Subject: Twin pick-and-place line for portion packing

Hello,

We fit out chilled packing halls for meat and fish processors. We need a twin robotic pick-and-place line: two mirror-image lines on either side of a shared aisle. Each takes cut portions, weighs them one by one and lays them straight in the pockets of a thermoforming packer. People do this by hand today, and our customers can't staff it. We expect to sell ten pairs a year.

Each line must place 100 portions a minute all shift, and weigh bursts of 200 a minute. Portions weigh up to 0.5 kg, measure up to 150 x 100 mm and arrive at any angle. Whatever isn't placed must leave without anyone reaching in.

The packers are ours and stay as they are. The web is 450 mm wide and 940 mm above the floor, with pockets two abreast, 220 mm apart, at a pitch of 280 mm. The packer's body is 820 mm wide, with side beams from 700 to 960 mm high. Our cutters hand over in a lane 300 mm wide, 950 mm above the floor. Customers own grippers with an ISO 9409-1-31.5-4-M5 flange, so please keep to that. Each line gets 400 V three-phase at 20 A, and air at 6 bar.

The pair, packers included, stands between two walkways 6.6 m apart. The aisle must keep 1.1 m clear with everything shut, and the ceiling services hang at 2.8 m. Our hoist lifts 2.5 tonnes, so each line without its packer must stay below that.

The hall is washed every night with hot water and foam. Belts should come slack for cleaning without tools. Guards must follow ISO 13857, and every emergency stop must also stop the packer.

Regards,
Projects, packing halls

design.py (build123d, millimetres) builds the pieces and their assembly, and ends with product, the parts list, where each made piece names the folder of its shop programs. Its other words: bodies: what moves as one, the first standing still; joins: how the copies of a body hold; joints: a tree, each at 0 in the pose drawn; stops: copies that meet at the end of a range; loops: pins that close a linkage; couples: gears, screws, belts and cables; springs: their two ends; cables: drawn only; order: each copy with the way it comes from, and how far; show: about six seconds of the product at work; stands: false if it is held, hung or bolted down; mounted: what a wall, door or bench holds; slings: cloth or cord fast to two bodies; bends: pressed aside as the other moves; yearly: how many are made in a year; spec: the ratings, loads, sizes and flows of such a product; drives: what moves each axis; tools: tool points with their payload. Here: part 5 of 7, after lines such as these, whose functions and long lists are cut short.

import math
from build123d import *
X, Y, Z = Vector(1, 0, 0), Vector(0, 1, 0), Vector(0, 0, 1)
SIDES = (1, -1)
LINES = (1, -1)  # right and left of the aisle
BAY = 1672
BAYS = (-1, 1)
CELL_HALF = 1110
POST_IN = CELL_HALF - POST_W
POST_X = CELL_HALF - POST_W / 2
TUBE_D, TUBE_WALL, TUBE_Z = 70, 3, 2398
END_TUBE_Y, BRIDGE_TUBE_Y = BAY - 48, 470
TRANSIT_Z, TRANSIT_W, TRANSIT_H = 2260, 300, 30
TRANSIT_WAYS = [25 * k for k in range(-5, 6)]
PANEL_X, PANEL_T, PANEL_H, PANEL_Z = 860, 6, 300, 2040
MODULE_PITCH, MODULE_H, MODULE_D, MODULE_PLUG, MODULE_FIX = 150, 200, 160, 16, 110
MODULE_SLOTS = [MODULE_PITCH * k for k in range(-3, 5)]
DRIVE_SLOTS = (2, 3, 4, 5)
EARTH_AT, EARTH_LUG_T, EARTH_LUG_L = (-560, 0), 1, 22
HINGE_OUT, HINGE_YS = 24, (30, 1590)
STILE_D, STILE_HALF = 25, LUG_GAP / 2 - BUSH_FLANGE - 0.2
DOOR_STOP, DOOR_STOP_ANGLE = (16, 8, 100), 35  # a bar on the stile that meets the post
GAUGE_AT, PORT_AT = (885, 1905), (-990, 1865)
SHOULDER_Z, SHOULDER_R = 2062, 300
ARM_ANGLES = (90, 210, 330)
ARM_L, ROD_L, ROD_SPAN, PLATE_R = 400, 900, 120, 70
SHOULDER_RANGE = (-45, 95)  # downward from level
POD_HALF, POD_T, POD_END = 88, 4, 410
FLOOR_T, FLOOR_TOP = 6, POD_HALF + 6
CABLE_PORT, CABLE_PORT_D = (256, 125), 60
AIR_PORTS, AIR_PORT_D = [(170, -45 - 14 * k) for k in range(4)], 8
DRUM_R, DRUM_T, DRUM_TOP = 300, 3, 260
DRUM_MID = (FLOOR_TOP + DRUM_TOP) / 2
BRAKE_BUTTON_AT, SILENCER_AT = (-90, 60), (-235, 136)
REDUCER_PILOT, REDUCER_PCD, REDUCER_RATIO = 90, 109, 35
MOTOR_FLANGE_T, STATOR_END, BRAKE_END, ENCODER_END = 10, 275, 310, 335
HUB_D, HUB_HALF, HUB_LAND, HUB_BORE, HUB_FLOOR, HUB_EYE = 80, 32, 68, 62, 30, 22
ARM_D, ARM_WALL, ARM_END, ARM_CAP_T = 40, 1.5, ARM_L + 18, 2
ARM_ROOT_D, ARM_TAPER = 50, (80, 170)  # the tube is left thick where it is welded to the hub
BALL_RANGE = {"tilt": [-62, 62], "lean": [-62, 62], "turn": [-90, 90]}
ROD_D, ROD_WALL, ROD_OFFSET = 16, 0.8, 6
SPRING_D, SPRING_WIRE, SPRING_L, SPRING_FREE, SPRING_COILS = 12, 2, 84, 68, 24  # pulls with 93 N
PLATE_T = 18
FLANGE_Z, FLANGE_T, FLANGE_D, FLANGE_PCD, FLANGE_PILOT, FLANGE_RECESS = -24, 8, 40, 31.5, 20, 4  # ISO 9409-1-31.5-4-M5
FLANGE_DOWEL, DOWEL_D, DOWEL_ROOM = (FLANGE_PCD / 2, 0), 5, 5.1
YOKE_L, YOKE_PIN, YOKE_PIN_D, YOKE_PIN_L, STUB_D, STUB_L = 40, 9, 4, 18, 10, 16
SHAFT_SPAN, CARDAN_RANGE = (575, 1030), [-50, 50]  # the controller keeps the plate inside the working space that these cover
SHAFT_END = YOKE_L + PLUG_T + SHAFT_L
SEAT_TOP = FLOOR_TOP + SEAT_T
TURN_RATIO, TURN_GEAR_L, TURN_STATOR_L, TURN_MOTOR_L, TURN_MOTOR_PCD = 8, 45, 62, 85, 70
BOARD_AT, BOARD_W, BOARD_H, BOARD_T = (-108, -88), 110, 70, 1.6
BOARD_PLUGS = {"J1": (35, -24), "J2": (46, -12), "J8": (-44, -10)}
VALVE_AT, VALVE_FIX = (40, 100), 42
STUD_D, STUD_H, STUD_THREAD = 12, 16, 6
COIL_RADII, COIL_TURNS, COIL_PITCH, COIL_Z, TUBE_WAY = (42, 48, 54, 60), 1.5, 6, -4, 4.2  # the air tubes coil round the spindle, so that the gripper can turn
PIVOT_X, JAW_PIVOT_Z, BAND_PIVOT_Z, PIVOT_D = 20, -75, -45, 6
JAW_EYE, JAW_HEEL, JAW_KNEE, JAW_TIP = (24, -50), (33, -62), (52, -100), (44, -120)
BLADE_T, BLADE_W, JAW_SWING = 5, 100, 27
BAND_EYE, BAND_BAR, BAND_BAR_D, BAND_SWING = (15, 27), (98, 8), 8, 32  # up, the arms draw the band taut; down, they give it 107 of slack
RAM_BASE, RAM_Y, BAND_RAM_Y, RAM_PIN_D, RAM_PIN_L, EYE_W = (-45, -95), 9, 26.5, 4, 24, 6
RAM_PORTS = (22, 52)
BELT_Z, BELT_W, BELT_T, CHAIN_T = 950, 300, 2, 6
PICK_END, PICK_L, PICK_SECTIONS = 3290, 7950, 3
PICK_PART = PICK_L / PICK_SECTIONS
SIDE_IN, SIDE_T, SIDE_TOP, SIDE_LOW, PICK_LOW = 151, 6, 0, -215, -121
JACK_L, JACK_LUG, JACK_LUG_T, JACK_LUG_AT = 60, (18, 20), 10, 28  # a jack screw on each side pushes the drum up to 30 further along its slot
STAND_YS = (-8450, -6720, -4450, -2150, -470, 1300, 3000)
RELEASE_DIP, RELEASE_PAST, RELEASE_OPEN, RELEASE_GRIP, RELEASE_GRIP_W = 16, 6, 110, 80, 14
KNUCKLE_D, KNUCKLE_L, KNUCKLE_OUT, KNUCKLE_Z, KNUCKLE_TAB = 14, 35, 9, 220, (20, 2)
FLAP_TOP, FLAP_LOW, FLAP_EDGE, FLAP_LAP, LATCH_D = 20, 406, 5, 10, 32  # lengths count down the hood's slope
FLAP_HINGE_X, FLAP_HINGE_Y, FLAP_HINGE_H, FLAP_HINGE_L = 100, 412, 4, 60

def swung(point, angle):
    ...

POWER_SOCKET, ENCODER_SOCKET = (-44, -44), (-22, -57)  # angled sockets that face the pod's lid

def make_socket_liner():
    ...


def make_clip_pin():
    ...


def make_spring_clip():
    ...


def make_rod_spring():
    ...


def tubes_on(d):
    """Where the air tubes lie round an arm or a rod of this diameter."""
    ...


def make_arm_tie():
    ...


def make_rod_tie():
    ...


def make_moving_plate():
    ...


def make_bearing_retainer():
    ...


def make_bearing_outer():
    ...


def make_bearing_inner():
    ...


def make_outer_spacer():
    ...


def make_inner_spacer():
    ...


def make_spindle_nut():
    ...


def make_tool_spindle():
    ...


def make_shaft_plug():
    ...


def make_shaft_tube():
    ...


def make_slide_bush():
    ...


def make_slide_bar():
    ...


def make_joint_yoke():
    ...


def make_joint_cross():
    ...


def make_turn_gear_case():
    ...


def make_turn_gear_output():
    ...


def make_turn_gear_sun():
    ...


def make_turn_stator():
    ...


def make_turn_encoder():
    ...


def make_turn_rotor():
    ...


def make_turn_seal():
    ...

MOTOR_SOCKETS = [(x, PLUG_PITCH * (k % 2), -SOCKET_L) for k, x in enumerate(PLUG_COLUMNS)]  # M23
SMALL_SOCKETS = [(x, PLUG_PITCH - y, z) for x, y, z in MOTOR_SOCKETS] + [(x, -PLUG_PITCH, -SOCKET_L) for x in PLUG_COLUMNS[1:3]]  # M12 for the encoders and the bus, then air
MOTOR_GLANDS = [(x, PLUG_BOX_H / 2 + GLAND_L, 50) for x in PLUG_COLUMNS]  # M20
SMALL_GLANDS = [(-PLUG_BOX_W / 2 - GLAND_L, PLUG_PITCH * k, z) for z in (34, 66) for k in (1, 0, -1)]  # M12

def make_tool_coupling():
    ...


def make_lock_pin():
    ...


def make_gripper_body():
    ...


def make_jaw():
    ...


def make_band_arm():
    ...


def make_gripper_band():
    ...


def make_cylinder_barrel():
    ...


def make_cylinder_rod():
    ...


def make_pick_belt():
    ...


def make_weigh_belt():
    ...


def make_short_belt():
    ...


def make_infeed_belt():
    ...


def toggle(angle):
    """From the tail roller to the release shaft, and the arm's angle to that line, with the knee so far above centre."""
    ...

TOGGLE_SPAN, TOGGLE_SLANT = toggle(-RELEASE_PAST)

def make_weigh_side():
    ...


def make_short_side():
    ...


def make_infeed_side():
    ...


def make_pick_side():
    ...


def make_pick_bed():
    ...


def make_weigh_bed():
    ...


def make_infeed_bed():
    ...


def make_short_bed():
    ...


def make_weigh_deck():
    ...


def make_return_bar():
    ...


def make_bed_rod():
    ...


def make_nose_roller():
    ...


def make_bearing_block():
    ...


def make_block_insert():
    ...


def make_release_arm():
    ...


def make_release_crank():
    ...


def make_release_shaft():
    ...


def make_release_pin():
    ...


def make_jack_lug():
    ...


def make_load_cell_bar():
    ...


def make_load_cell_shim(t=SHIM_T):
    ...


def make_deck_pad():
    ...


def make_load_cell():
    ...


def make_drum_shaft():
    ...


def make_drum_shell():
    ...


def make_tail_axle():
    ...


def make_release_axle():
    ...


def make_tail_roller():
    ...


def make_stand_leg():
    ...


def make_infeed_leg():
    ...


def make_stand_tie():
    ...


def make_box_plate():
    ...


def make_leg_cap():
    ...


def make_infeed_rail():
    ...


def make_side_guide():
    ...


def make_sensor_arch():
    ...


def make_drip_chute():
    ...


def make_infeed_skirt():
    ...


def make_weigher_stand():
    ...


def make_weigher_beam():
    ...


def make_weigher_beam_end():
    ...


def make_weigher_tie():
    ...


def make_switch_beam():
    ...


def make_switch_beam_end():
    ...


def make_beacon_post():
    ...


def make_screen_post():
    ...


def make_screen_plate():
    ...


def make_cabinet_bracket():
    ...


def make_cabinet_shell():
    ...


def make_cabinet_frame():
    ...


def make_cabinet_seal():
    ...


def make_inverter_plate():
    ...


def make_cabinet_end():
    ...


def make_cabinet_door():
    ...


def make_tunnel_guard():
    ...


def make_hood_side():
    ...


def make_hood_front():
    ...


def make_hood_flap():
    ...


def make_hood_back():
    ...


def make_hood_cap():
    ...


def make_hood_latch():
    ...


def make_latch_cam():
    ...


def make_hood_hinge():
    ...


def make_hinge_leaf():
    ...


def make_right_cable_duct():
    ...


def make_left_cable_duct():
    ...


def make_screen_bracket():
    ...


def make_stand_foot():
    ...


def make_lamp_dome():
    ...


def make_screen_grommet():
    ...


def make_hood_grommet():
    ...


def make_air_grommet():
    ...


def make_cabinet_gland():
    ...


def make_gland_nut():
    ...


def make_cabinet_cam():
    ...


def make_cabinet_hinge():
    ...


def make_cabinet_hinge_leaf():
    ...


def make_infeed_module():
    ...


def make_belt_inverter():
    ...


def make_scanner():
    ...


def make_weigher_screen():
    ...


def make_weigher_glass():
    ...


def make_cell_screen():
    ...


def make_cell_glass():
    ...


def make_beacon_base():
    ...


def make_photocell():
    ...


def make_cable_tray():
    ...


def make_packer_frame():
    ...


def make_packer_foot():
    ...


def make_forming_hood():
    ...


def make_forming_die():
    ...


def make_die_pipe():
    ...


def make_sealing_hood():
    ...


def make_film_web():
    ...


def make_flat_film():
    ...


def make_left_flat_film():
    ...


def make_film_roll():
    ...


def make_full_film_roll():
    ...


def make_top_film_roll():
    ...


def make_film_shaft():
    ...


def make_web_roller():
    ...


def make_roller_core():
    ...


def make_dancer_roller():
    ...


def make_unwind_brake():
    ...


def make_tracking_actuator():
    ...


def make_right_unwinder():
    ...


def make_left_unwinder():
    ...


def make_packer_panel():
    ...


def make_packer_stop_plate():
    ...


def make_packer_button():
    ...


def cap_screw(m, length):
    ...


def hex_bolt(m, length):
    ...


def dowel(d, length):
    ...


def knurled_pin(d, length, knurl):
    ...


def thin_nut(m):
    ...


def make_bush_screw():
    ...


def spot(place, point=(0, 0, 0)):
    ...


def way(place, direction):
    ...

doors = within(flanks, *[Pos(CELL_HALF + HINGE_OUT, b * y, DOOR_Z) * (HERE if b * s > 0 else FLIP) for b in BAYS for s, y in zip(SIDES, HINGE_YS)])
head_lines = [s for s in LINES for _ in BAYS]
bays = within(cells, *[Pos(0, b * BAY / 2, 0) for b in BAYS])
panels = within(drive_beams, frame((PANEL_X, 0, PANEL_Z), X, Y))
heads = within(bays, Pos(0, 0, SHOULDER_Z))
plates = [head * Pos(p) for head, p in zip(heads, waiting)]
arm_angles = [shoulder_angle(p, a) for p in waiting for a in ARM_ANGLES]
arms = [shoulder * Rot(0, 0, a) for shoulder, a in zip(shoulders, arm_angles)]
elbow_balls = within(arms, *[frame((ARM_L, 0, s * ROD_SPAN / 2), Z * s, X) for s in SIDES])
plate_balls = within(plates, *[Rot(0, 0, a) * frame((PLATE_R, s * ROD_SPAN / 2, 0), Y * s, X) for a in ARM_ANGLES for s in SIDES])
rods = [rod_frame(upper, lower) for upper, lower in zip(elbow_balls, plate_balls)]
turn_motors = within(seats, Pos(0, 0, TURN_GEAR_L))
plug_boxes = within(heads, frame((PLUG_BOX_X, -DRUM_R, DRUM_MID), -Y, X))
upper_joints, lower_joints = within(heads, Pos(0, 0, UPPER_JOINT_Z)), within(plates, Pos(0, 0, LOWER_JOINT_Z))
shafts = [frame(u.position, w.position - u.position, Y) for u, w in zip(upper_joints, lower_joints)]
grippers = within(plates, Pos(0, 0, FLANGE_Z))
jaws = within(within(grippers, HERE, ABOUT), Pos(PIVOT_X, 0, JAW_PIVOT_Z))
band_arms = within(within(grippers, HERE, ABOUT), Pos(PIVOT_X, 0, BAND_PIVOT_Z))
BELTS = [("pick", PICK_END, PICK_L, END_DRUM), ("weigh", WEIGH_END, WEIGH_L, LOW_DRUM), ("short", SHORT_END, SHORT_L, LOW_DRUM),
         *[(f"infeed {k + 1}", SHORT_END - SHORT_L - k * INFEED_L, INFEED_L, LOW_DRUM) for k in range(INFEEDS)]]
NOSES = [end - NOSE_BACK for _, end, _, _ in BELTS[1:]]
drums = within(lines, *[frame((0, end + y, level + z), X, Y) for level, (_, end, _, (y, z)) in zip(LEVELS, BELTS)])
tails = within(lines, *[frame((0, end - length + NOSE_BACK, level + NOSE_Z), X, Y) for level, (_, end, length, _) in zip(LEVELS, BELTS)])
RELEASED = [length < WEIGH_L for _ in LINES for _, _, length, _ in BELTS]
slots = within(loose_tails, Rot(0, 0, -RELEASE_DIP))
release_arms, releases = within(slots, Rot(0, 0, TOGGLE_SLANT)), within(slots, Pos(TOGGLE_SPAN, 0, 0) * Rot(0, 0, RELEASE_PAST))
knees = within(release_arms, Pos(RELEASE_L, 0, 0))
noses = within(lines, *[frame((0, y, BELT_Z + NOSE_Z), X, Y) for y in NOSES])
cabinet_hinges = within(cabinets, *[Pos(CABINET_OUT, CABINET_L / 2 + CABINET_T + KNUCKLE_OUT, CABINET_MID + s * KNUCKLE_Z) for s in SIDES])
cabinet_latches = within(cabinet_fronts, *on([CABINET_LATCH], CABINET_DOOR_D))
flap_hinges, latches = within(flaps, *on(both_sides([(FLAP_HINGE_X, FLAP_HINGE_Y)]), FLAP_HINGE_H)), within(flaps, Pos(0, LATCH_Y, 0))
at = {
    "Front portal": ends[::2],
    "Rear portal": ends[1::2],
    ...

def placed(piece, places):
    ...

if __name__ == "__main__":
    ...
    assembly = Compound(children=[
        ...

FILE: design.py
        *placed(make_socket_liner(), at["Socket liner"]),  # Socket liner
        *placed(make_clip_pin(), at["Clip pin"]),  # Clip pin
        *placed(make_spring_clip(), at["Spring clip"]),  # Spring clip
        *placed(make_rod_spring(), at["Rod spring"]),  # Rod spring
        *placed(make_arm_tie(), at["Arm tie"]),  # Arm tie
        *placed(make_rod_tie(), at["Rod tie"]),  # Rod tie
        *placed(make_moving_plate(), at["Moving plate"]),  # Moving plate
        *placed(make_bearing_retainer(), at["Bearing retainer"]),  # Bearing retainer
        *placed(cap_screw(3, 8), at["Retainer screw"]),  # Retainer screw
        *placed(make_bearing_outer(), at["Bearing outer"]),  # Bearing outer
        *placed(make_bearing_inner(), at["Bearing inner"]),  # Bearing inner
        *placed(make_outer_spacer(), at["Outer spacer"]),  # Outer spacer
        *placed(make_inner_spacer(), at["Inner spacer"]),  # Inner spacer
        *placed(make_tool_spindle(), at["Tool spindle"]),  # Tool spindle
        *placed(make_spindle_nut(), at["Spindle nut"]),  # Spindle nut
        *placed(make_turn_gear_case(), at["Turn gear case"]),  # Turn gear case
        *placed(make_turn_gear_output(), at["Turn gear output"]),  # Turn gear output
        *placed(make_turn_gear_sun(), at["Turn gear sun"]),  # Turn gear sun
        *placed(make_turn_stator(), at["Turn stator"]),  # Turn stator
        *placed(make_turn_encoder(), at["Turn encoder"]),  # Turn encoder
        *placed(make_turn_rotor(), at["Turn rotor"]),  # Turn rotor
        *placed(make_turn_seal(), at["Turn seal"]),  # Turn seal
        *placed(cap_screw(4, 12), at["Turn gear screw"]),  # Turn gear screw
        *placed(cap_screw(4, 12), at["Turn motor screw"]),  # Turn motor screw
        *placed(make_joint_yoke(), at["Joint yoke"]),  # Joint yoke
        *placed(make_joint_cross(), at["Joint cross"]),  # Joint cross
        *placed(dowel(YOKE_PIN_D, YOKE_PIN_L), at["Yoke pin"]),  # Yoke pin
        *placed(make_shaft_plug(), at["Shaft plug"]),  # Shaft plug
        *placed(make_shaft_tube(), at["Shaft tube"]),  # Shaft tube
        *placed(make_slide_bush(), at["Slide bush"]),  # Slide bush
        *placed(make_bush_screw(), at["Bush screw"]),  # Bush screw
        *placed(make_slide_bar(), at["Slide bar"]),  # Slide bar
        *placed(make_tool_coupling(), at["Tool coupling"]),  # Tool coupling
        *placed(cap_screw(5, 12), at["Coupling screw"]),  # Coupling screw
        *placed(dowel(DOWEL_D, 12), at["Coupling dowel"]),  # Coupling dowel
        *placed(make_lock_pin(), at["Lock pin"]),  # Lock pin
        *placed(make_gripper_body(), at["Gripper body"]),  # Gripper body
        *placed(make_jaw(), at["Jaw"]),  # Jaw
        *placed(make_band_arm(), at["Band arm"]),  # Band arm
        *placed(make_gripper_band(), at["Gripper band"]),  # Gripper band
        *placed(knurled_pin(6, 64, (22, 42)), at["Jaw pin"]),  # Jaw pin
        *placed(knurled_pin(6, 80, (30, 50)), at["Band pin"]),  # Band pin
        *placed(make_cylinder_barrel(), at["Cylinder barrel"]),  # Cylinder barrel
        *placed(make_cylinder_rod(), at["Cylinder rod"]),  # Cylinder rod
        *placed(knurled_pin(4, 24, (17, 23)), at["Cylinder pin"]),  # Cylinder pin
        *placed(make_pick_side(), at["Pick side"]),  # Pick side
        *placed(make_pick_bed(), at["Pick bed"]),  # Pick bed
        *placed(make_weigh_side(), at["Weigh side"]),  # Weigh side
        *placed(make_weigh_bed(), at["Weigh bed"]),  # Weigh bed
        *placed(make_short_side(), at["Short side"]),  # Short side
        *placed(make_short_bed(), at["Short bed"]),  # Short bed
        *placed(make_infeed_side(), at["Infeed side"]),  # Infeed side
        *placed(make_infeed_bed(), at["Infeed bed"]),  # Infeed bed
        *placed(make_bed_rod(), at["Bed rod"]),  # Bed rod
        *placed(make_nose_roller(), at["Nose roller"]),  # Nose roller
        *placed(make_bearing_block(), at["Bearing block"]),  # Bearing block
        *placed(make_block_insert(), at["Block insert"]),  # Block insert
        *placed(hex_bolt(6, 16), at["Block bolt"]),  # Block bolt
        *placed(make_return_bar(), at["Return bar"]),  # Return bar
        *placed(make_drum_shaft(), at["Drum shaft"]),  # Drum shaft
        *placed(make_drum_shell(), at["Drum shell"]),  # Drum shell
        *placed(cap_screw(12, 20), at["Drum bolt"]),  # Drum bolt
        *placed(make_jack_lug(), at["Jack lug"]),  # Jack lug
        *placed(hex_bolt(6, JACK_L), at["Jack screw"]),  # Jack screw
        *placed(make_tail_axle(), at["Tail axle"]),  # Tail axle
        *placed(make_tail_roller(), at["Tail roller"]),  # Tail roller
        *placed(hex_bolt(8, 20), at["Tail bolt"]),  # Tail bolt
        *placed(make_release_axle(), at["Release axle"]),  # Release axle
        *placed(make_tail_roller(), at["Release roller"]),  # Release roller
        *placed(make_release_arm(), at["Release arm"]),  # Release arm
        *placed(make_release_shaft(), at["Release shaft"]),  # Release shaft
        *placed(make_release_crank(), at["Release crank"]),  # Release crank
        *placed(hex_bolt(8, 20), at["Release bolt"]),  # Release bolt
        *placed(make_release_pin(), at["Release pin"]),  # Release pin
        *placed(make_pick_belt(), at["Pick belt"]),  # Pick belt
        *placed(make_weigh_belt(), at["Weigh belt"]),  # Weigh belt
        *placed(make_short_belt(), at["Short belt"]),  # Short belt
        *placed(make_infeed_belt(), at["Infeed belt"]),  # Infeed belt
        *placed(make_infeed_leg(), at["Infeed leg"]),  # Infeed leg
        *placed(make_stand_leg(), at["Stand leg"]),  # Stand leg
        *placed(make_stand_tie(), at["Stand tie"]),  # Stand tie
        *placed(make_leg_cap(), at["Leg cap"]),  # Leg cap
        *placed(make_box_plate(), at["Box plate"]),  # Box plate
        *placed(make_box_plate(), at["Weigher plate"]),  # Weigher plate
        *placed(make_stand_foot(), at["Stand foot"]),  # Stand foot
        *placed(thin_nut(12), at["Stand foot nut"]),  # Stand foot nut
        *placed(make_infeed_rail(), at["Infeed rail"]),  # Infeed rail
        *placed(make_leg_cap(), at["Rail cap"]),  # Rail cap
        *placed(make_side_guide(), at["Side guide"]),  # Side guide
        *placed(hex_bolt(6, 10), at["Guide bolt"]),  # Guide bolt
        *placed(make_sensor_arch(), at["Sensor arch"]),  # Sensor arch
        *placed(make_photocell(), at["Photocell"]),  # Photocell
        *placed(make_infeed_skirt(), at["Infeed skirt"]),  # Infeed skirt
        *placed(make_drip_chute(), at["Drip chute"]),  # Drip chute
        *placed(make_cable_tray(), at["Cable tray"]),  # Cable tray
        *placed(make_weigher_stand(), at["Weigher stand"]),  # Weigher stand
        *placed(make_weigher_beam(), at["Weigher beam"]),  # Weigher beam
        *placed(make_weigher_beam_end(), at["Weigher beam end"]),  # Weigher beam end
        *placed(make_weigher_tie(), at["Weigher tie"]),  # Weigher tie
        *placed(make_switch_beam(), at["Switch beam"]),  # Switch beam
        *placed(make_switch_beam_end(), at["Switch beam end"]),  # Switch beam end
        *placed(make_load_cell_bar(), at["Load cell bar"]),  # Load cell bar
        *placed(make_load_cell_shim(), at["Load cell shim"]),  # Load cell shim
        *placed(make_deck_pad(), at["Deck pad"]),  # Deck pad
        *placed(make_weigh_deck(), at["Weigh deck"]),  # Weigh deck
        *placed(make_load_cell(), at["Load cell"]),  # Load cell
        *placed(cap_screw(6, 20), at["Deck screw"]),  # Deck screw
        *placed(cap_screw(6, 25), at["Load cell screw"]),  # Load cell screw
        *placed(make_beacon_post(), at["Beacon post"]),  # Beacon post
        *placed(make_beacon_base(), at["Beacon base"]),  # Beacon base
        *placed(make_lamp_dome(), at["Beacon dome"]),  # Beacon dome
        *placed(make_screen_post(), at["Screen post"]),  # Screen post
        *placed(make_screen_plate(), at["Screen plate"]),  # Screen plate
        *placed(hex_bolt(8, 20), at["Screen bolt"]),  # Screen bolt
        *placed(make_screen_grommet(), at["Screen grommet"]),  # Screen grommet
        *placed(make_air_grommet(), at["Weigher grommet"]),  # Weigher grommet
        *placed(make_weigher_screen(), at["Weigher screen"]),  # Weigher screen
        *placed(make_weigher_glass(), at["Weigher glass"]),  # Weigher glass
        *placed(make_cell_screen(), at["Cell screen"]),  # Cell screen
        *placed(make_cell_glass(), at["Cell glass"]),  # Cell glass
        *placed(make_cabinet_bracket(), at["Cabinet bracket"]),  # Cabinet bracket
        *placed(make_cabinet_shell(), at["Cabinet shell"]),  # Cabinet shell
        *placed(make_cabinet_end(), at["Cabinet end"]),  # Cabinet end
        *placed(make_cabinet_door(), at["Cabinet door"]),  # Cabinet door
        *placed(make_cabinet_frame(), at["Cabinet frame"]),  # Cabinet frame
        *placed(make_inverter_plate(), at["Inverter plate"]),  # Inverter plate
        *placed(make_cabinet_seal(), at["Cabinet seal"]),  # Cabinet seal
        *placed(make_hood_latch(), at["Cabinet lock"]),  # Cabinet lock
        *placed(make_cabinet_cam(), at["Cabinet cam"]),  # Cabinet cam
        *placed(make_cabinet_hinge(), at["Cabinet hinge"]),  # Cabinet hinge
        *placed(make_cabinet_hinge_leaf(), at["Cabinet hinge leaf"]),  # Cabinet hinge leaf
        *placed(make_cabinet_gland(), at["Cabinet gland"]),  # Cabinet gland
        *placed(make_gland_nut(), at["Gland nut"]),  # Gland nut
        *placed(make_belt_inverter(), at["Belt inverter"]),  # Belt inverter
        *placed(make_infeed_module(), at["Infeed module"]),  # Infeed module
        *placed(make_tunnel_guard(), at["Tunnel guard"]),  # Tunnel guard
        *placed(hex_bolt(6, 8), at["Tunnel bolt"]),  # Tunnel bolt
        *placed(make_hood_side(), at["Hood side"]),  # Hood side
        *placed(make_hood_front(), at["Hood front"]),  # Hood front
        *placed(make_hood_flap(), at["Hood flap"]),  # Hood flap
        *placed(make_hood_back(), at["Hood back"]),  # Hood back
        *placed(make_hood_cap(), at["Hood cap"]),  # Hood cap
        *placed(hex_bolt(6, 8), at["Hood bolt"]),  # Hood bolt
        *placed(make_hood_grommet(), at["Hood grommet"]),  # Hood grommet
        *placed(make_hood_hinge(), at["Hood hinge"]),  # Hood hinge
        *placed(make_hinge_leaf(), at["Hinge leaf"]),  # Hinge leaf
        *placed(make_hood_latch(), at["Hood latch"]),  # Hood latch
        *placed(make_latch_cam(), at["Latch cam"]),  # Latch cam
        *placed(make_scanner(), at["Scanner"]),  # Scanner
        *placed(hex_bolt(6, 12), at["Scanner bolt"]),  # Scanner bolt
        *placed(make_right_cable_duct(), at["Right cable duct"]),  # Right cable duct
        *placed(make_left_cable_duct(), at["Left cable duct"]),  # Left cable duct
        *placed(make_screen_bracket(), at["Screen bracket"]),  # Screen bracket
        *placed(make_packer_frame(), at["Packer frame"]),  # Packer frame
        *placed(make_packer_foot(), at["Packer foot"]),  # Packer foot
        *placed(make_forming_hood(), at["Forming hood"]),  # Forming hood
        *placed(make_forming_die(), at["Forming die"]),  # Forming die
        *placed(make_die_pipe(), at["Die pipe"]),  # Die pipe
        *placed(make_sealing_hood(), at["Sealing hood"]),  # Sealing hood
        *placed(make_film_web(), at["Film web"]),  # Film web
        *placed(make_flat_film(), at["Flat film"]),  # Flat film
        *placed(make_left_flat_film(), at["Left flat film"]),  # Left flat film
        *placed(make_film_roll(), at["Film roll"]),  # Film roll
        *placed(make_full_film_roll(), at["Full film roll"]),  # Full film roll
        *placed(make_film_shaft(), at["Film shaft"]),  # Film shaft
        *placed(make_top_film_roll(), at["Top film roll"]),  # Top film roll
        *placed(make_web_roller(), at["Web roller"]),  # Web roller
        *placed(make_roller_core(), at["Roller core"]),  # Roller core
        *placed(make_dancer_roller(), at["Dancer roller"]),  # Dancer roller
        *placed(make_right_unwinder(), at["Right unwinder"]),  # Right unwinder
        *placed(make_left_unwinder(), at["Left unwinder"]),  # Left unwinder
        *placed(make_unwind_brake(), at["Unwind brake"]),  # Unwind brake
        *placed(make_tracking_actuator(), at["Tracking actuator"]),  # Tracking actuator
        *placed(make_packer_panel(), at["Packer panel"]),  # Packer panel
        *placed(make_packer_stop_plate(), at["Packer stop plate"]),  # Packer stop plate
        *placed(make_packer_button(), at["Packer stop"]),  # Packer stop
        *placed(make_packer_button(), at["Packer start"]),  # Packer start
        *placed(make_packer_button(), at["Packer button"]),  # Packer button
    ])


# ---------------------------------------------------------------- names of the copies

HEADS, ARMS, RODS, DOORS = len(heads), len(arms), len(rods), len(doors)
LINE_NAMES = ["right" if s > 0 else "left" for s in LINES]
HEAD_NAMES = [f"{line} {bay}" for line in LINE_NAMES for bay in ("front", "rear")][:HEADS]


def every(*pieces):
    return [f"{piece}-{k + 1}" for piece in pieces for k in range(len(at[piece]))]


def share(index, count):
    """Gives the copies that belong to one of count like units."""
    return lambda *pieces: [name for piece in pieces for k, name in enumerate(every(piece)) if k * count // len(at[piece]) == index]


def place_of(copy):
    piece, number = copy.rsplit("-", 1)
    return at[piece][int(number) - 1]


# ---------------------------------------------------------------- joins; all welds are TIG


def joined(first, second, how="weld"):
    """Joins each copy of the longer list to its owner in the shorter one."""
    first, second = (every(c) if isinstance(c, str) else c for c in (first, second))
    most = max(len(first), len(second))
    return [[first[k * len(first) // most], second[k * len(second) // most], how] for k in range(most)]


DUCTS, LENSES = every("Right cable duct", "Left cable duct"), every("Green light strip", "Blue light strip")
# Ball studs, hinge pins and all screws of the heads go in with food-grade thread locker.
# The plug box is welded on empty and gets its sockets afterwards
WELDS = [("Leg", "Post cap"), ("Foot plate", "Leg"), ("Mullion", "Front portal"), ("Beam cabinet", "Middle portal"), ("Hatch frame", "Beam cabinet"), ("Bridge rib", "Bridge"),
         ("Bridge rib", every("Cross tube")[::2]), ("Leg cap", "Stand leg"), ("Cabinet frame", "Cabinet shell"), ("Inverter plate", "Cabinet shell"),
         ("Drive panel", "Middle portal"), ("Bridge", "Cross tube"), ("Conduit", "Front portal"), ("Port cover", "Front portal"),
         ("Door rail", "Hatch frame"), ("Lock sleeve", "Door rail"), ("Door stile", "Door leaf"), ("Door frame", "Door leaf"), ("Door handle", "Door frame"), ("Door stop", "Door stile"),
         ("Window rib", "Window bracket"), ("Window rib", "End tube"), ("Stop tab", "Front portal"), ("Mullion tab", "Mullion"), ("Air plate", every("Front post")[::2]),
         ("Mullion lug", "Mullion"), ("Mullion lug", every("End tube")[::2]), ("Reject roof", "Reject chute"), ("Reject roof", "Rear portal"),
         ("Front drum wall", "Drum floor"), ("Rear drum wall", "Drum floor"), ("Rear drum wall", "Front drum wall"), ("Drum rim", "Front drum wall"),
         ("Drum rim", "Rear drum wall"), ("Turn seat", "Drum floor"), ("Board stud", "Drum floor"), ("Plug box", "Front drum wall"), ("Pod", "Drum floor"),
         ("Gear plate", "Pod"), ("Gear plate", "Drum floor"), ("Pod flange", "Pod"), ("Pod flange", "Drum floor"),
         ("Arm tube", "Arm hub"), ("Arm cap", "Arm tube"), ("Elbow pin", "Arm tube"), ("Socket", "Rod"), ("Clip pin", "Rod"), ("Shaft plug", "Shaft tube"),
         ("Pick bed", "Pick side"), ("Rail cap", "Infeed rail"), ("Release crank", "Release shaft"), ("Load cell bar", "Weigh side"), ("Deck pad", "Weigh deck"),
         ("Weigher plate", "Weigher stand"), ("Weigher beam", "Weigher stand"), ("Switch beam", "Weigher stand"), ("Weigher tie", every("Weigher stand")[::2]),
         ("Weigher tie", every("Weigher stand")[1::2]), ("Weigher beam end", "Weigher beam"), ("Switch beam end", "Switch beam"), ("Beacon post", every("Weigher stand")[1::2]), ("Hinge leaf", "Hood flap"),
         ("Screen plate", "Screen post"), ("Screen post", every("Weigher stand")[::2]), ("Cabinet hinge", every("Cabinet end")[::2]), ("Cabinet hinge leaf", "Cabinet door"),
         ("Cabinet bracket", every("Infeed rail")[::2]), ("Infeed skirt", every("Infeed rail")[::2]), ("Cabinet bracket", "Cabinet shell"), ("Cabinet end", "Cabinet shell"),
         ("Hood front", "Hood side"), ("Hood back", "Hood side"), ("Hood cap", "Hood side"), ("Hood hinge", "Hood front"), (DUCTS, "Screen bracket"), (DUCTS, "Mullion")]
# Bearing seats (H7 and k5), the dowels and cross pins (m6) and the lip seals are drawn at their nominal sizes
PRESS_FITS = [("Hinge bush", "Hinge lug"), ("Shoulder seal", "Gear plate"), ("Turn seal", "Turn seat"), ("Hub dowel", "Arm hub"),
              ("Bearing outer", "Moving plate"), ("Bearing inner", "Tool spindle"), ("Jaw pin", "Gripper body"), ("Band pin", "Gripper body"), ("Conduit plug", "Conduit"), ("Hub cap", "Arm hub"),
              ("Reducer dowel", "Reducer case"), ("Coupling dowel", "Tool spindle"), ("Yoke pin", "Joint yoke"), ("Block insert", "Nose roller")]
# The lock pin's sprung ball catches behind the gripper body, and the pin only passes through the coupling
SNAPS = [("Spring clip", "Clip pin"), ("Lock pin", "Gripper body"), ("Lock pin", "Tool coupling"),
         ("Inlet grommet", "Front post"), ("Lock grommet", "Door rail"), ("Air grommet", "Drum floor"), ("Blind grommet", "Beam cabinet"),
         ("Screen grommet", "Screen bracket"), ("Hood grommet", "Hood back"), ("Weigher grommet", every("Weigh side")[::2]), ("Hood latch", "Hood flap"), ("Cabinet lock", "Cabinet door"), ("Hose clip", "Conduit")]
BONDS = [("Hatch gasket", "Hatch"), ("Cabinet seal", "Cabinet door"), (LENSES, "Light strip base")]

joins = [j for pairs, how in ((WELDS, "weld"), (PRESS_FITS, "press"), (SNAPS, "snap"), (BONDS, "glue")) for pair in pairs for j in joined(*pair, how)]
joins += joined("Hanger", every("Bridge")[:HEADS])

for h in range(HEADS):
    own = share(h, HEADS)
    plain, slotted, front = own("Cowl panel"), own("Arm cowl panel"), own("Front cowl panel")
    gores = [slotted[2], plain[0], slotted[0], plain[1], slotted[1], *front]
    joins += joined(gores[:-1], gores[1:]) + joined(gores[:4], own("Rear drum wall")) + joined(gores[4:], own("Front drum wall"))

for i, s in enumerate(LINES):
    own = share(i, len(LINES))
    post, beam, leg, rod = own("Front post", "Post"), own("Beam cabinet"), own("Infeed leg", "Stand leg"), own("Bed rod")
    pick, portals = own("Pick side"), own("Front portal", "Rear portal")
    front_beams, rear_beams = [beam[0], beam[3]], [beam[1], beam[2]]
    aisle = 1 if s > 0 else 0
    joins += joined(post, own("Front portal", "Middle portal", "Rear portal")) + joined(own("Sill"), own("Front portal"))
    joins += joined(own("Post cap"), post) + joined(own("Sill"), post[:2]) + joined(own("Cross bar")[::2], post[2:]) + joined(own("Cross bar")[1::2], post[2:])
    joins += joined(front_beams + rear_beams, portals) + joined(front_beams + rear_beams, post[:2] + post[4:]) + joined(own("Window bracket"), portals)
    joins += joined(own("Drive panel"), portals) + joined(own("End tube"), front_beams + rear_beams)
    joins += joined(own("Cross tube")[::2], front_beams + rear_beams) + joined(own("Cross tube")[1::2], front_beams + rear_beams)
    joins += joined(own("Hinge lug"), [post[k] for k in (2, 0, 2, 4, 3, 5, 3, 1)]) + joined(own("Low guard")[::s], post[4:] + post[:2])
    joins += joined(own("Cable transit"), [front_beams[aisle], rear_beams[aisle]], "snap") + joined(own("Riser grommet"), front_beams, "snap")
    joins += joined(own("Blanking plate"), [front_beams[1 - aisle], rear_beams[1 - aisle]], "snap")
    joins += joined(own("Stand tie"), leg) + joined(own("Box plate"), leg)
    short_sides = own("Weigh side", "Short side", "Infeed side")
    joins += joined(own("Weigh bed", "Short bed", "Infeed bed"), rod, "rests") + joined(pick[:-2], pick[2:]) + joined(own("Jack lug"), pick[:2] + short_sides) + joined(own("Reject chute"), own("Low guard")[::s][:1])
    for k in range(2):
        joins += joined(rod[:4] + own("Weigher stand"), [own("Weigh side")[k]]) + joined(rod[4:], short_sides[2:][k::2]) + joined(short_sides[2:][k::2] + leg[:4][k::2], [own("Infeed rail")[k]])
        joins += joined(own("Return bar"), pick[k::2]) + joined(leg[4:][k::2], [pick[2 * int((PICK_END - y) / PICK_PART) + k] for y in STAND_YS[2:]])
    joins += joined(own("Sensor arch"), own("Infeed side")[2:4]) + joined(own("Drip chute"), short_sides[3::2]) + joined(own("Cable tray"), leg[4:10][aisle::2])

# ---------------------------------------------------------------- bodies, joints and drives

bodies, joints, loops, couples, springs, slings, bends, stops_list, drives, tools = {"frame": []}, [], [], [], [], [], [], [], [], []


def link(name, kind, parent, copies, place, axis, **more):
    """A body, and the joint of the same name that carries it."""
    bodies[name] = copies
    joints.append({"name": name, "type": kind, "on": parent, "moves": name, "at": place.position, "axis": way(place, axis), **more})


linkages = []


def linkage(first, *worked):
    """The joints from this one on are a closed linkage, which is moved at the worked ones."""
    names = [j["name"] for j in joints]
    linkages.append(([j for j in joints[names.index(first):] if j["name"] not in [c["follows"] for c in couples]], (first, *worked)))


STOP_EDGE = Vector(STILE_D / 2 + DOOR_STOP[0], DOOR_STOP[1] / 2)
DOOR_SWING = round(math.degrees(math.acos(-HINGE_OUT / STOP_EDGE.length)) - STOP_EDGE.get_angle(X) - DOOR_STOP_ANGLE, 1)
FLAP_TIP = way(flap_hinges[0], (0, FLAP_TOP - FLAP_HINGE_Y, -FLAP_HINGE_H))
FLAP_SWING = round(FLAP_TIP.get_angle(Z) + math.degrees(math.acos((BELT_Z - flap_hinges[0].position.Z) / FLAP_TIP.length)), 2)  # open, it lies on the stopped belt
LEAF_EDGE = Vector(*KNUCKLE_TAB)
CABINET_SWING = round(180 + LEAF_EDGE.get_angle(X) + math.degrees(math.asin(KNUCKLE_OUT / LEAF_EDGE.length)), 1)  # until the hinge's tab meets the cabinet

for h, head in enumerate(HEAD_NAMES):
    own = share(h, HEADS)
    for k in range(3):
        a, shoulder = 3 * h + k, f"{head} shoulder {k + 1}"
        arm = share(a, ARMS)
        link(shoulder, "hinge", "frame", arm("Reducer output", "Arm hub", "Arm tube", "Arm cap", "Elbow pin", "Elbow ball", "Hub screw", "Hub dowel", "Hub cap"), arms[a], Z,
             range=[round(end - arm_angles[a], 1) for end in SHOULDER_RANGE])
        link(f"{head} rotor {k + 1}", "hinge", "frame", arm("Servo rotor", "Reducer sun"), arms[a], Z)
        couples.append({"follows": f"{head} rotor {k + 1}", "drive": shoulder, "ratio": REDUCER_RATIO, "between": arm("Reducer sun", "Reducer output"), "unit": True})
        drives.append({"joint": shoulder, "by": arm("Servo stator", "Servo rotor"), "rated": 105, "peak": 200, "speed": 770, "brake": True})
        pair = [f"{head} rod {k + 1}{side}" for side in "ab"]
        for r, rod in enumerate(pair, 2 * a):
            link(rod, "ball", shoulder, share(r, RODS)("Rod", "Socket", "Socket liner", "Clip pin", "Spring clip"), elbow_balls[r], Z, range=BALL_RANGE)
            if r % 6:
                loops.append({"between": [rod, f"{head} plate"], "type": "ball", "at": plate_balls[r].position, "axis": way(plate_balls[r], Z)})
        # The clips swivel on their pins as the rods slant, so a spring's length changes by under 3. They are listed with their rods
        bodies[pair[0]] += arm("Rod spring")
        springs += [{"copy": c, "from": [pair[0], spot(place_of(c), Z * SPRING_L)], "to": [pair[1], spot(place_of(c))]} for c in arm("Rod spring")]
    bodies[f"{head} shoulder 1"] += own("Arm tie")
    bodies[f"{head} rod 1b"] += own("Rod tie")
    joins += joined(own("Arm tie"), own("Arm tube")[:1], "tie") + joined(own("Rod tie"), own("Rod")[1:2], "tie")
    link(f"{head} plate", "ball", f"{head} rod 1a", own("Moving plate", "Plate ball", "Bearing outer", "Outer spacer", "Bearing retainer", "Retainer screw"), plate_balls[6 * h], Z, range=BALL_RANGE)

    turn, gripper = f"{head} turn", f"{head} gripper"
    yoke = [list(two) for two in zip(own("Joint yoke"), own("Yoke pin"))]
    joins += joined(own("Yoke pin"), own("Turn gear output", "Shaft plug", "Slide bar", "Tool spindle"), "press")
    cross, pin, span = own("Joint cross"), own("Cylinder pin"), (upper_joints[h].position - lower_joints[h].position).length
    link(turn, "hinge", "frame", own("Turn gear output") + yoke[0], upper_joints[h], Z, range=[-180, 180])
    link(f"{head} turn rotor", "hinge", "frame", own("Turn rotor", "Turn gear sun"), turn_motors[h], Z)
    link(f"{head} upper cross", "hinge", turn, cross[:1], upper_joints[h], X, range=CARDAN_RANGE)
    link(f"{head} shaft", "hinge", f"{head} upper cross", own("Shaft plug", "Shaft tube", "Slide bush", "Bush screw") + yoke[1], upper_joints[h], Y, range=CARDAN_RANGE)
    link(f"{head} slide", "slide", f"{head} shaft", own("Slide bar") + yoke[2], shafts[h] * Pos(0, 0, SHAFT_END), Z, range=[round(end - span) for end in SHAFT_SPAN])
    link(f"{head} lower cross", "hinge", f"{head} slide", cross[1:], lower_joints[h], Y, range=CARDAN_RANGE)
    link(gripper, "hinge", f"{head} plate", own("Tool spindle", "Bearing inner", "Inner spacer", "Spindle nut", "Tool coupling", "Coupling screw", "Coupling dowel", "Lock pin")
         + own("Gripper body", "Jaw pin", "Band pin", "Gripper band") + yoke[3] + [pin[0], pin[2]], plates[h], Z)
    loops += [{"between": [f"{head} lower cross", gripper], "at": spot(lower_joints[h], X * (14 * s)), "axis": X} for s in SIDES]
    couples.append({"follows": f"{head} turn rotor", "drive": turn, "ratio": TURN_RATIO, "between": own("Turn gear sun", "Turn gear output"), "unit": True})
    drives.append({"joint": turn, "by": own("Turn stator", "Turn rotor"), "rated": 4.8, "peak": 10, "speed": 2250})  # the peak is the gearbox's limit
    linkage(*[f"{head} shoulder {k + 1}" for k in range(3)], turn)
    tools.append({"on": own("Gripper body")[0], "at": spot(grippers[h], Z * (JAW_PIVOT_Z + JAW_TIP[1])), "payload_kg": 0.5})

    jaw, band = [f"{head} jaw", f"{head} second jaw"], [f"{head} band arm", f"{head} second band arm"]
    for k in range(2):
        link(jaw[k], "hinge", gripper, [own("Jaw")[k], pin[1 + 2 * k]], jaws[2 * h + k], Y, range=[0, JAW_SWING])
        link(band[k], "hinge", gripper, [own("Band arm")[k], pin[4 + k]], band_arms[2 * h + k], Y, range=[0, BAND_SWING])
    couples.append({"follows": jaw[1], "drive": jaw[0], "ratio": 1, "between": own("Jaw")[::-1]})
    couples.append({"follows": band[1], "drive": band[0], "ratio": 1, "between": own("Band arm")[::-1]})
    slings.append([*own("Gripper band"), *band])
    bends += [[*own("Gripper band"), blade] for blade in own("Jaw")]
    joins += joined([pin[k] for k in (0, 2, 1, 3, 4, 5)], own("Gripper body", "Gripper body", "Jaw", "Band arm"), "press")
    for k, (base, worked) in enumerate(((gripper, jaw[0]), (gripper, jaw[1]), band)):
        barrel, ram = own("Cylinder barrel")[k], own("Cylinder rod")[k]
        link(f"{head} cylinder {k + 1}", "hinge", base, [barrel], place_of(barrel), Y, range=[-35, 35])
        link(f"{head} piston {k + 1}", "slide", f"{head} cylinder {k + 1}", [ram], place_of(barrel), Z, range=[-25, 1] if base == gripper else [-1, 25])
        loops.append({"between": [f"{head} piston {k + 1}", worked], "at": place_of(ram).position, "axis": Y})
    linkage(jaw[0], band[0])
    drives.append({"joint": band[0], "by": own("Cylinder barrel", "Cylinder rod")[2::3], "rated": 1, "peak": 1.2, "speed": 500})
    drives.append({"joint": jaw[0], "by": own("Cylinder barrel", "Cylinder rod")[::3], "rated": 2.8, "peak": 3.1, "speed": 450})  # both jaw cylinders at 6 bar; one is named

for d, door in enumerate(doors):
    own, name = share(d, DOORS), f"door {d + 1}"
    stop, lock = own("Door stop")[0], [*own("Lock plate"), every("Door lock")[d // 2]]
    # Shut, the lock reads the door's plate and its magnet holds it; open, the door swings freely on its upright hinge.
    link(name, "hinge", "frame", own("Door leaf", "Door frame", "Door stile", "Door stop", "Door pane", "Pane bolt", "Door handle", "Lock plate", "Plate bolt", "Hinge pin"), door, -Z,
         range=[0, DOOR_SWING], holds_by=lock)
    stops_list.append({"joint": name, "at": 0, "between": lock})
    stops_list.append({"joint": name, "at": DOOR_SWING, "between": [stop, next(post for lug, post, _ in joins if lug == own("Hinge lug")[0])]})

for i, line in enumerate(LINE_NAMES):
    own, flap, latch = share(i, len(LINES)), f"{line} flap", f"{line} latch"
    link(flap, "hinge", "frame", own("Hood flap", "Hinge leaf", "Hood latch"), flap_hinges[2 * i], -X, range=[0, FLAP_SWING], after={latch: 90}, holds_by="hand")
    link(latch, "hinge", flap, own("Latch cam"), latches[i], Z, range=[0, 90], holds_by=own("Latch cam", "Hood latch"))
    stops_list.append({"joint": flap, "at": 0, "between": own("Hood flap", "Hood front")})
    stops_list.append({"joint": flap, "at": FLAP_SWING, "between": own("Hood flap", "Pick belt")})
    door, lock = f"{line} cabinet door", f"{line} cabinet lock"
    link(door, "hinge", "frame", own("Cabinet door", "Cabinet seal", "Cabinet hinge leaf", "Cabinet lock"), cabinet_hinges[2 * i], Z, range=[0, CABINET_SWING], after={lock: 90}, holds_by="hand")
    link(lock, "hinge", door, own("Cabinet cam"), cabinet_latches[i], Z, range=[0, 90], holds_by=own("Cabinet cam", "Cabinet lock"))
    stops_list.append({"joint": door, "at": 0, "between": own("Cabinet door", "Cabinet frame")})
    stops_list.append({"joint": door, "at": CABINET_SWING, "between": own("Cabinet hinge leaf", "Cabinet end")[1:3]})


def conveyor(d):
    """Gives the copies of one conveyor: its drive, its nose (the pick belt has none) and its tail."""
    line, k = divmod(d, len(BELTS))
    return share(d, len(drums)), share(line * len(NOSES) + k - 1 if k else -1, len(noses)), share(RELEASED[:d].count(RELEASED[d]), RELEASED.count(RELEASED[d]))


for d, (line, (kind, _, length, _)) in enumerate((line, one) for line in LINE_NAMES for one in BELTS):
    (own, nose, tail), name, of_line = conveyor(d), f"{line} {kind}", share(d // len(BELTS), len(LINES))
    band, roller, carrier = of_line("Pick belt", "Weigh belt", "Short belt", "Infeed belt")[d % len(BELTS)], tail("Release roller" if RELEASED[d] else "Tail roller"), "frame"
    link(f"{name} belt", "hinge", "frame", own("Drum shell"), drums[d], -Z)
    drives.append({"joint": f"{name} belt", "by": own("Drum shaft", "Drum shell"), "rated": 11, "peak": 20, "speed": 1100})
    if RELEASED[d]:
        lever, carrier, k = f"{name} release", f"{name} toggle", RELEASED[:d].count(True)
        side = of_line("Short side", "Infeed side")[2 * (d % len(BELTS) - 2)]
        link(lever, "hinge", "frame", tail("Release shaft", "Release crank"), releases[k], -Z, range=[0, RELEASE_PAST + RELEASE_OPEN])
        link(carrier, "hinge", lever, tail("Release arm", "Release pin", "Release axle", "Release bolt"), knees[k], Z, range=[0, math.ceil(RELEASE_PAST + RELEASE_OPEN + toggle(RELEASE_OPEN)[1] - TOGGLE_SLANT)])
        loops.append({"between": ["frame", carrier], "type": "slot", "at": spot(slots[k], Z * (SIDE_IN + SIDE_T / 2)), "axis": X, "along": way(slots[k], X)})
        linkage(lever)
        stops_list.append({"joint": lever, "at": 0, "between": tail("Release shaft", "Release arm")[:2]})
        stops_list.append({"joint": lever, "at": RELEASE_PAST + RELEASE_OPEN, "between": [*tail("Release axle"), side]})
    link(f"{name} roller", "hinge", carrier, roller, tails[d], -Z)
    couples.append({"follows": f"{name} roller", "drive": f"{name} belt", "between": roller + own("Drum shell"), "belt": band})
    for copy in nose("Nose roller"):
        link(f"{name} nose", "hinge", "frame", nose("Nose roller", "Block insert"), place_of(copy), -Z)
        couples.append({"follows": f"{name} nose", "drive": f"{name} belt", "between": [copy, *own("Drum shell")], "belt": band})

for members, worked in linkages:
    standing = [j["name"] + part for others, _ in linkages if others is not members for j in others for part in ([f".{word}" for word in BALL_RANGE] if j["type"] == "ball" else [""])]
    for joint in members:
        if joint["name"] in worked:
            joint["after"] = {name: 0 for name in (*worked, *standing) if name != joint["name"]}

# ---------------------------------------------------------------- cables and air tubes

# Rails of each line
#   400 V three-phase, 16 A at full load, from the plant's lockable isolator: 5 x 2.5 mm2 up the aisle post to the 20 A main breaker, and from
#       ahead of and behind the contactor 4 x 2.5 mm2 to the breaker block. Its branches are 4 x 1.5 mm2. Unswitched: the 24 V supply (0.9 A, 4 A breaker).
#       Switched: the four drives of each head (3.2 kW, 5.4 A from the line, 10 A breaker) and, by the trunk in the tray, the belt inverter (4 A, 6 A breaker).
#   Earth: a bolt on each drive panel and in the infeed cabinet, and from there a lead to the weigher and on to the pick conveyor.
#   24 V, 20 A, from the power supply by 2 x 4 mm2 to the fuse block. Its branches also carry the bus: the units of each drive panel with their brakes (0.5 A each),
#       screen, scanner, lamps, locks and valves (2 x 1.5 mm2, 10 A fuse), and the infeed module (2 x 0.75 mm2, 4 A fuse).
#   5 V, 0.1 A, on each measuring board, for itself.
#   Air, 6 bar: through the air unit behind the front post and up the hose to the pressure switch, then to each head's valve block, which blows off
#       through the silencer; four tubes along arm 1 and round the spindle to the three cylinders. The tees are left out
# Loads
#   Shoulder and turn motors: a servo drive each, by a 4 x 0.75 mm2 cable with a pair for the drive's brake output, through the plug box.
#   Their encoders: each by a screened cable of its own, through the plug box, to the encoder input of the same drive.
#   Measuring board: J1 (five pins) takes 24 V and the bus from the input module. Valve coils: J2 (four pins). Brake button: J8 (two pins).
#   Drum motors: the belt inverter. The pick belt's encoder, scanner, cell screen, lamps, lights and pressure switch: the input module.
#   Digital load cell, beacon, weigher screen and the inverter's set speeds: the infeed module.
#   All three stop buttons and the door locks, which feed their lamps: each by a cable of its own to two channels of the safety controller. That takes the torque
#       off all drives, drops the contactor, dumps the air and stops the packer. The packer's cable also carries its index signals.

cables = []
MAINS, POWER, SIGNAL, LEADS, EARTH, AIR = "black rubber", "#e06a10 rubber", "#7a4fa0 rubber", "grey rubber", "#4fa02f rubber", "#1f4fd0 rubber"


def run(place, corners, r, body="frame"):
    """Points along straight runs whose corners are rounded."""
    points = [spot(place, c) for c in corners]
    legs = [b - a for a, b in zip(points, points[1:])]
    through = [[body, points[0], legs[0].normalized()]]
    for corner, before, after in zip(points[1:], legs, legs[1:]):
        back = min(r * math.tan(math.radians(before.get_angle(after)) / 2), 0.49 * before.length * (1 + (before is legs[0])), 0.49 * after.length * (1 + (after is legs[-1])))
        through += [[body, corner + leg.normalized() * (s * max(back, 1)), leg.normalized()] for s, leg in ((-1, before), (1, after))]
    return through + [[body, points[-1], legs[-1].normalized()]]


def lay(d, finish, place, *corners):
    cables.append({"d": d, "finish": finish, "through": run(place, corners, 3.4 * d)})


def coil(plate, r, plate_body, gripper_body):
    """Points of a tube from its hole in the moving plate round the spindle toward the gripper's arm. The coil opens or closes as the gripper turns."""
    bend, steps = 13, round(8 * COIL_TURNS)
    top, low = -PLATE_T / 2 - bend, FLANGE_Z + COIL_Z
    through = run(plate, [(20, r - 8, 75), (0, r, 40), (0, r, -PLATE_T / 2)], bend, plate_body)
    for k in range(steps):
        angle = max(360 * COIL_TURNS * k / steps, math.degrees(bend / r))
        if k not in (steps // 2, steps // 2 + 1):
            through.append([plate_body if k < steps / 2 else gripper_body, spot(plate, swung((0, r, min(top, low + COIL_PITCH * (steps - k) / 8)), angle)), way(plate, swung((-1, 0), angle))])
    return through


def to_module(slot, bay, depth, z=0):
    """The last corners of a cable in the +x cabinet that ends on a module's front plug."""
    y = bay * BAY / 2 + slot
    return [(CELL_HALF - 14, y, PANEL_Z + z), (PANEL_X + depth + MODULE_PLUG, y, PANEL_Z + z)]


for h, (head, name, s) in enumerate(zip(heads, HEAD_NAMES, head_lines)):
    power, (*encoder, bus, air) = ([spot(head.inverse() * plug_boxes[h], tip) for tip in tips] for tips in (MOTOR_SOCKETS, SMALL_SOCKETS))
    header = {ref: Vector(BOARD_AT[0] + x, BOARD_AT[1] + y, FLOOR_TOP + STUD_H + BOARD_T) for ref, (x, y) in BOARD_PLUGS.items()}
    for k, azimuth in enumerate(ARM_ANGLES):
        pod = lambda x, y, t: Vector(SHOULDER_R + x, t, -y).rotate(Axis.Z, azimuth)
        port_x, port = CABLE_PORT[0] - SHOULDER_R, CABLE_PORT[1]
        for d, finish, (x, y), start, aside, high, inlet in ((9, POWER, POWER_SOCKET, BRAKE_END - 2, -8, DRUM_TOP - 15 - 11 * k, power[k]),
                                                             (6, SIGNAL, ENCODER_SOCKET, ENCODER_END - 2, 8, DRUM_MID + 20 - 8 * k, encoder[k])):
            loop = [pod(x, y, POD_END - 20 - aside), pod(44 - aside, -68, POD_END - 20 - aside), pod(44 - aside, -68, port + 130)]  # slack to plug the motor in outside its pod
            bow = [(-80, 0, high), (-20, -130, high)] if k == 0 else []
            lay(d, finish, head, pod(x, y, start), *loop, pod(port_x + aside, -62, port), pod(port_x + aside, -high, port), *bow, inlet + Y * 100, inlet)
    motor = SEAT_TOP + TURN_GEAR_L
    lay(9, POWER, head, (0, -42, motor + 45), (0, -80, motor + 45), power[3] + Y * 130, power[3])
    lay(6, SIGNAL, head, (0, -42, motor + 72), (0, -75, motor + 72), encoder[3] + Y * 130, encoder[3])
    lay(6, LEADS, head, bus, bus + Y * 70, header["J1"] + Z * 50, header["J1"])
    lay(4, LEADS, head, header["J2"], header["J2"] + Z * 30, (-70, VALVE_AT[1], 170), (VALVE_AT[0] - 25, VALVE_AT[1], 170))
    lay(4, LEADS, head, header["J8"], header["J8"] + Z * 30, (*BRAKE_BUTTON_AT, header["J8"].Z + 30), (*BRAKE_BUTTON_AT, FLOOR_TOP - 1))
    lay(6, AIR, head, (VALVE_AT[0] - 32, VALVE_AT[1], 135), (*SILENCER_AT, 135), (*SILENCER_AT, DRUM_TOP))
    lay(6, AIR, head, air, air + Y * 120, (air.X, VALVE_AT[1], 135), (VALVE_AT[0] + 32, VALVE_AT[1], 135))

    barrel = [grippers[h].inverse() * place_of(c) for c in share(h, HEADS)("Cylinder barrel")]
    band_ports = [spot(barrel[2], (7, -2.5, port)) for port in RAM_PORTS]
    jaw_ports = [[spot(barrel[1], (out, 0, port)) for out in (24, 9)] for port in RAM_PORTS]
    tails_of_tubes = [[(band_ports[0].X + 20, -COIL_RADII[0], COIL_Z), (band_ports[0].X + 30, -76, COIL_Z), band_ports[0] - Y * 47, band_ports[0]],
                      [(55, -COIL_RADII[1], COIL_Z), (55, -84, COIL_Z - 6), band_ports[1] - Y * 55, band_ports[1]],
                      [(64, -COIL_RADII[2], COIL_Z), (64, -COIL_RADII[2], -106), (64, -RAM_Y, -108), *jaw_ports[0]],
                      [(70, -COIL_RADII[3], COIL_Z), (70, -COIL_RADII[3], -70), jaw_ports[1][0] - Y * 51, *jaw_ports[1]]]
    for k, (r, tail) in enumerate(zip(COIL_RADII, tails_of_tubes)):
        x, y = swung(AIR_PORTS[k], ARM_ANGLES[0])
        on_arm, on_rod = swung(tubes_on(ARM_D)[k], 180), tubes_on(ROD_D)[k]
        through = run(head, [(x - 22, VALVE_AT[1] + 20, 135), (x, y, 135), (x, y, 62)], 14)
        through += run(arms[3 * h], [(HUB_D / 2, on_arm[0], AIR_PORTS[0][1]), (ARM_TAPER[1], *on_arm), (ARM_L - 160, *on_arm), (ARM_L - 70, on_arm[0], -105), (ARM_L - 30, on_arm[0] + 20, -110)], 30, f"{name} shoulder 1")
        through += run(rods[6 * h + 1] * Pos(0, 0, ROD_OFFSET), [(170, *on_rod), (ROD_L - 330, *on_rod), (ROD_L - 220, 5 * k - 40, 20)], 30, f"{name} rod 1b")
        through += coil(plates[h], r, f"{name} plate", f"{name} gripper") + run(grippers[h], [(-4, -r, COIL_Z), *tail], 13, f"{name} gripper")
        cables.append({"d": 4, "finish": (AIR, "white rubber")[k % 2], "through": through})
    for port, sag in zip(RAM_PORTS, (42, 34)):
        corners = [spot(ram, (out, 0, port)) for ram, out in ((barrel[0], 9), (barrel[0], sag), (barrel[1], sag), (barrel[1], 9))]
        cables.append({"d": 4, "finish": AIR, "through": run(grippers[h], corners, 13, f"{name} gripper")})

    plug = (MODULE_SLOTS[0], -60)
    lay(4, EARTH, panels[h], (*plug, MODULE_D + MODULE_PLUG), (*plug, 215), (EARTH_AT[0], plug[1], 215), (EARTH_AT[0], plug[1], 3.5), (EARTH_AT[0], -EARTH_LUG_L, 3.5))
    face = -BAY / 2 - (h % 2) * BAY
    to_switch = [(POST_X + 35, TRANSIT_WAYS[-1], TRANSIT_Z), (POST_X + 35, face + 160, TRANSIT_Z)]
    to_switch += [(x, face + BAY - END_TUBE_Y + 4 * BAYS[h % 2], TUBE_Z - 9) for x in (POST_X, -POST_IN) if s > 0]
    to_switch += [(-s * GAUGE_AT[0] + 3.5 * BAYS[h % 2], face + y, GAUGE_AT[1]) for y in (90, 2)]
    to_slot = lambda slot, z: [(CELL_HALF - 14, -s * MODULE_SLOTS[slot], TRANSIT_Z), *to_module(-s * MODULE_SLOTS[slot], 0, MODULE_D, z)]
    leads = [(9, POWER, to_slot(slot, 0)) for slot in DRIVE_SLOTS] + [(6, SIGNAL, to_slot(slot, 50)) for slot in DRIVE_SLOTS] + [(6, LEADS, to_slot(1, 0)), (6, AIR, to_switch)]
    for k, (tip, (d, finish, inside)) in enumerate(zip(MOTOR_GLANDS + SMALL_GLANDS, leads)):
        gland, high, lane, y = spot(bays[h].inverse() * plug_boxes[h], tip), 2424 - 10 * (k % 4), 712 - 10 * k, TRANSIT_WAYS[k + 1]
        start = [gland] if tip in MOTOR_GLANDS else [gland, gland - X * (32 - tip[1] / 4)]
        beyond = [(lane, gland.Y, high), (lane, y, high), (lane, y, TRANSIT_Z), (POST_IN, y, TRANSIT_Z), *inside]
        lay(d, finish, bays[h], *start, (start[-1].X, gland.Y, high), *[(-s * x, y, z) for x, y, z in beyond])
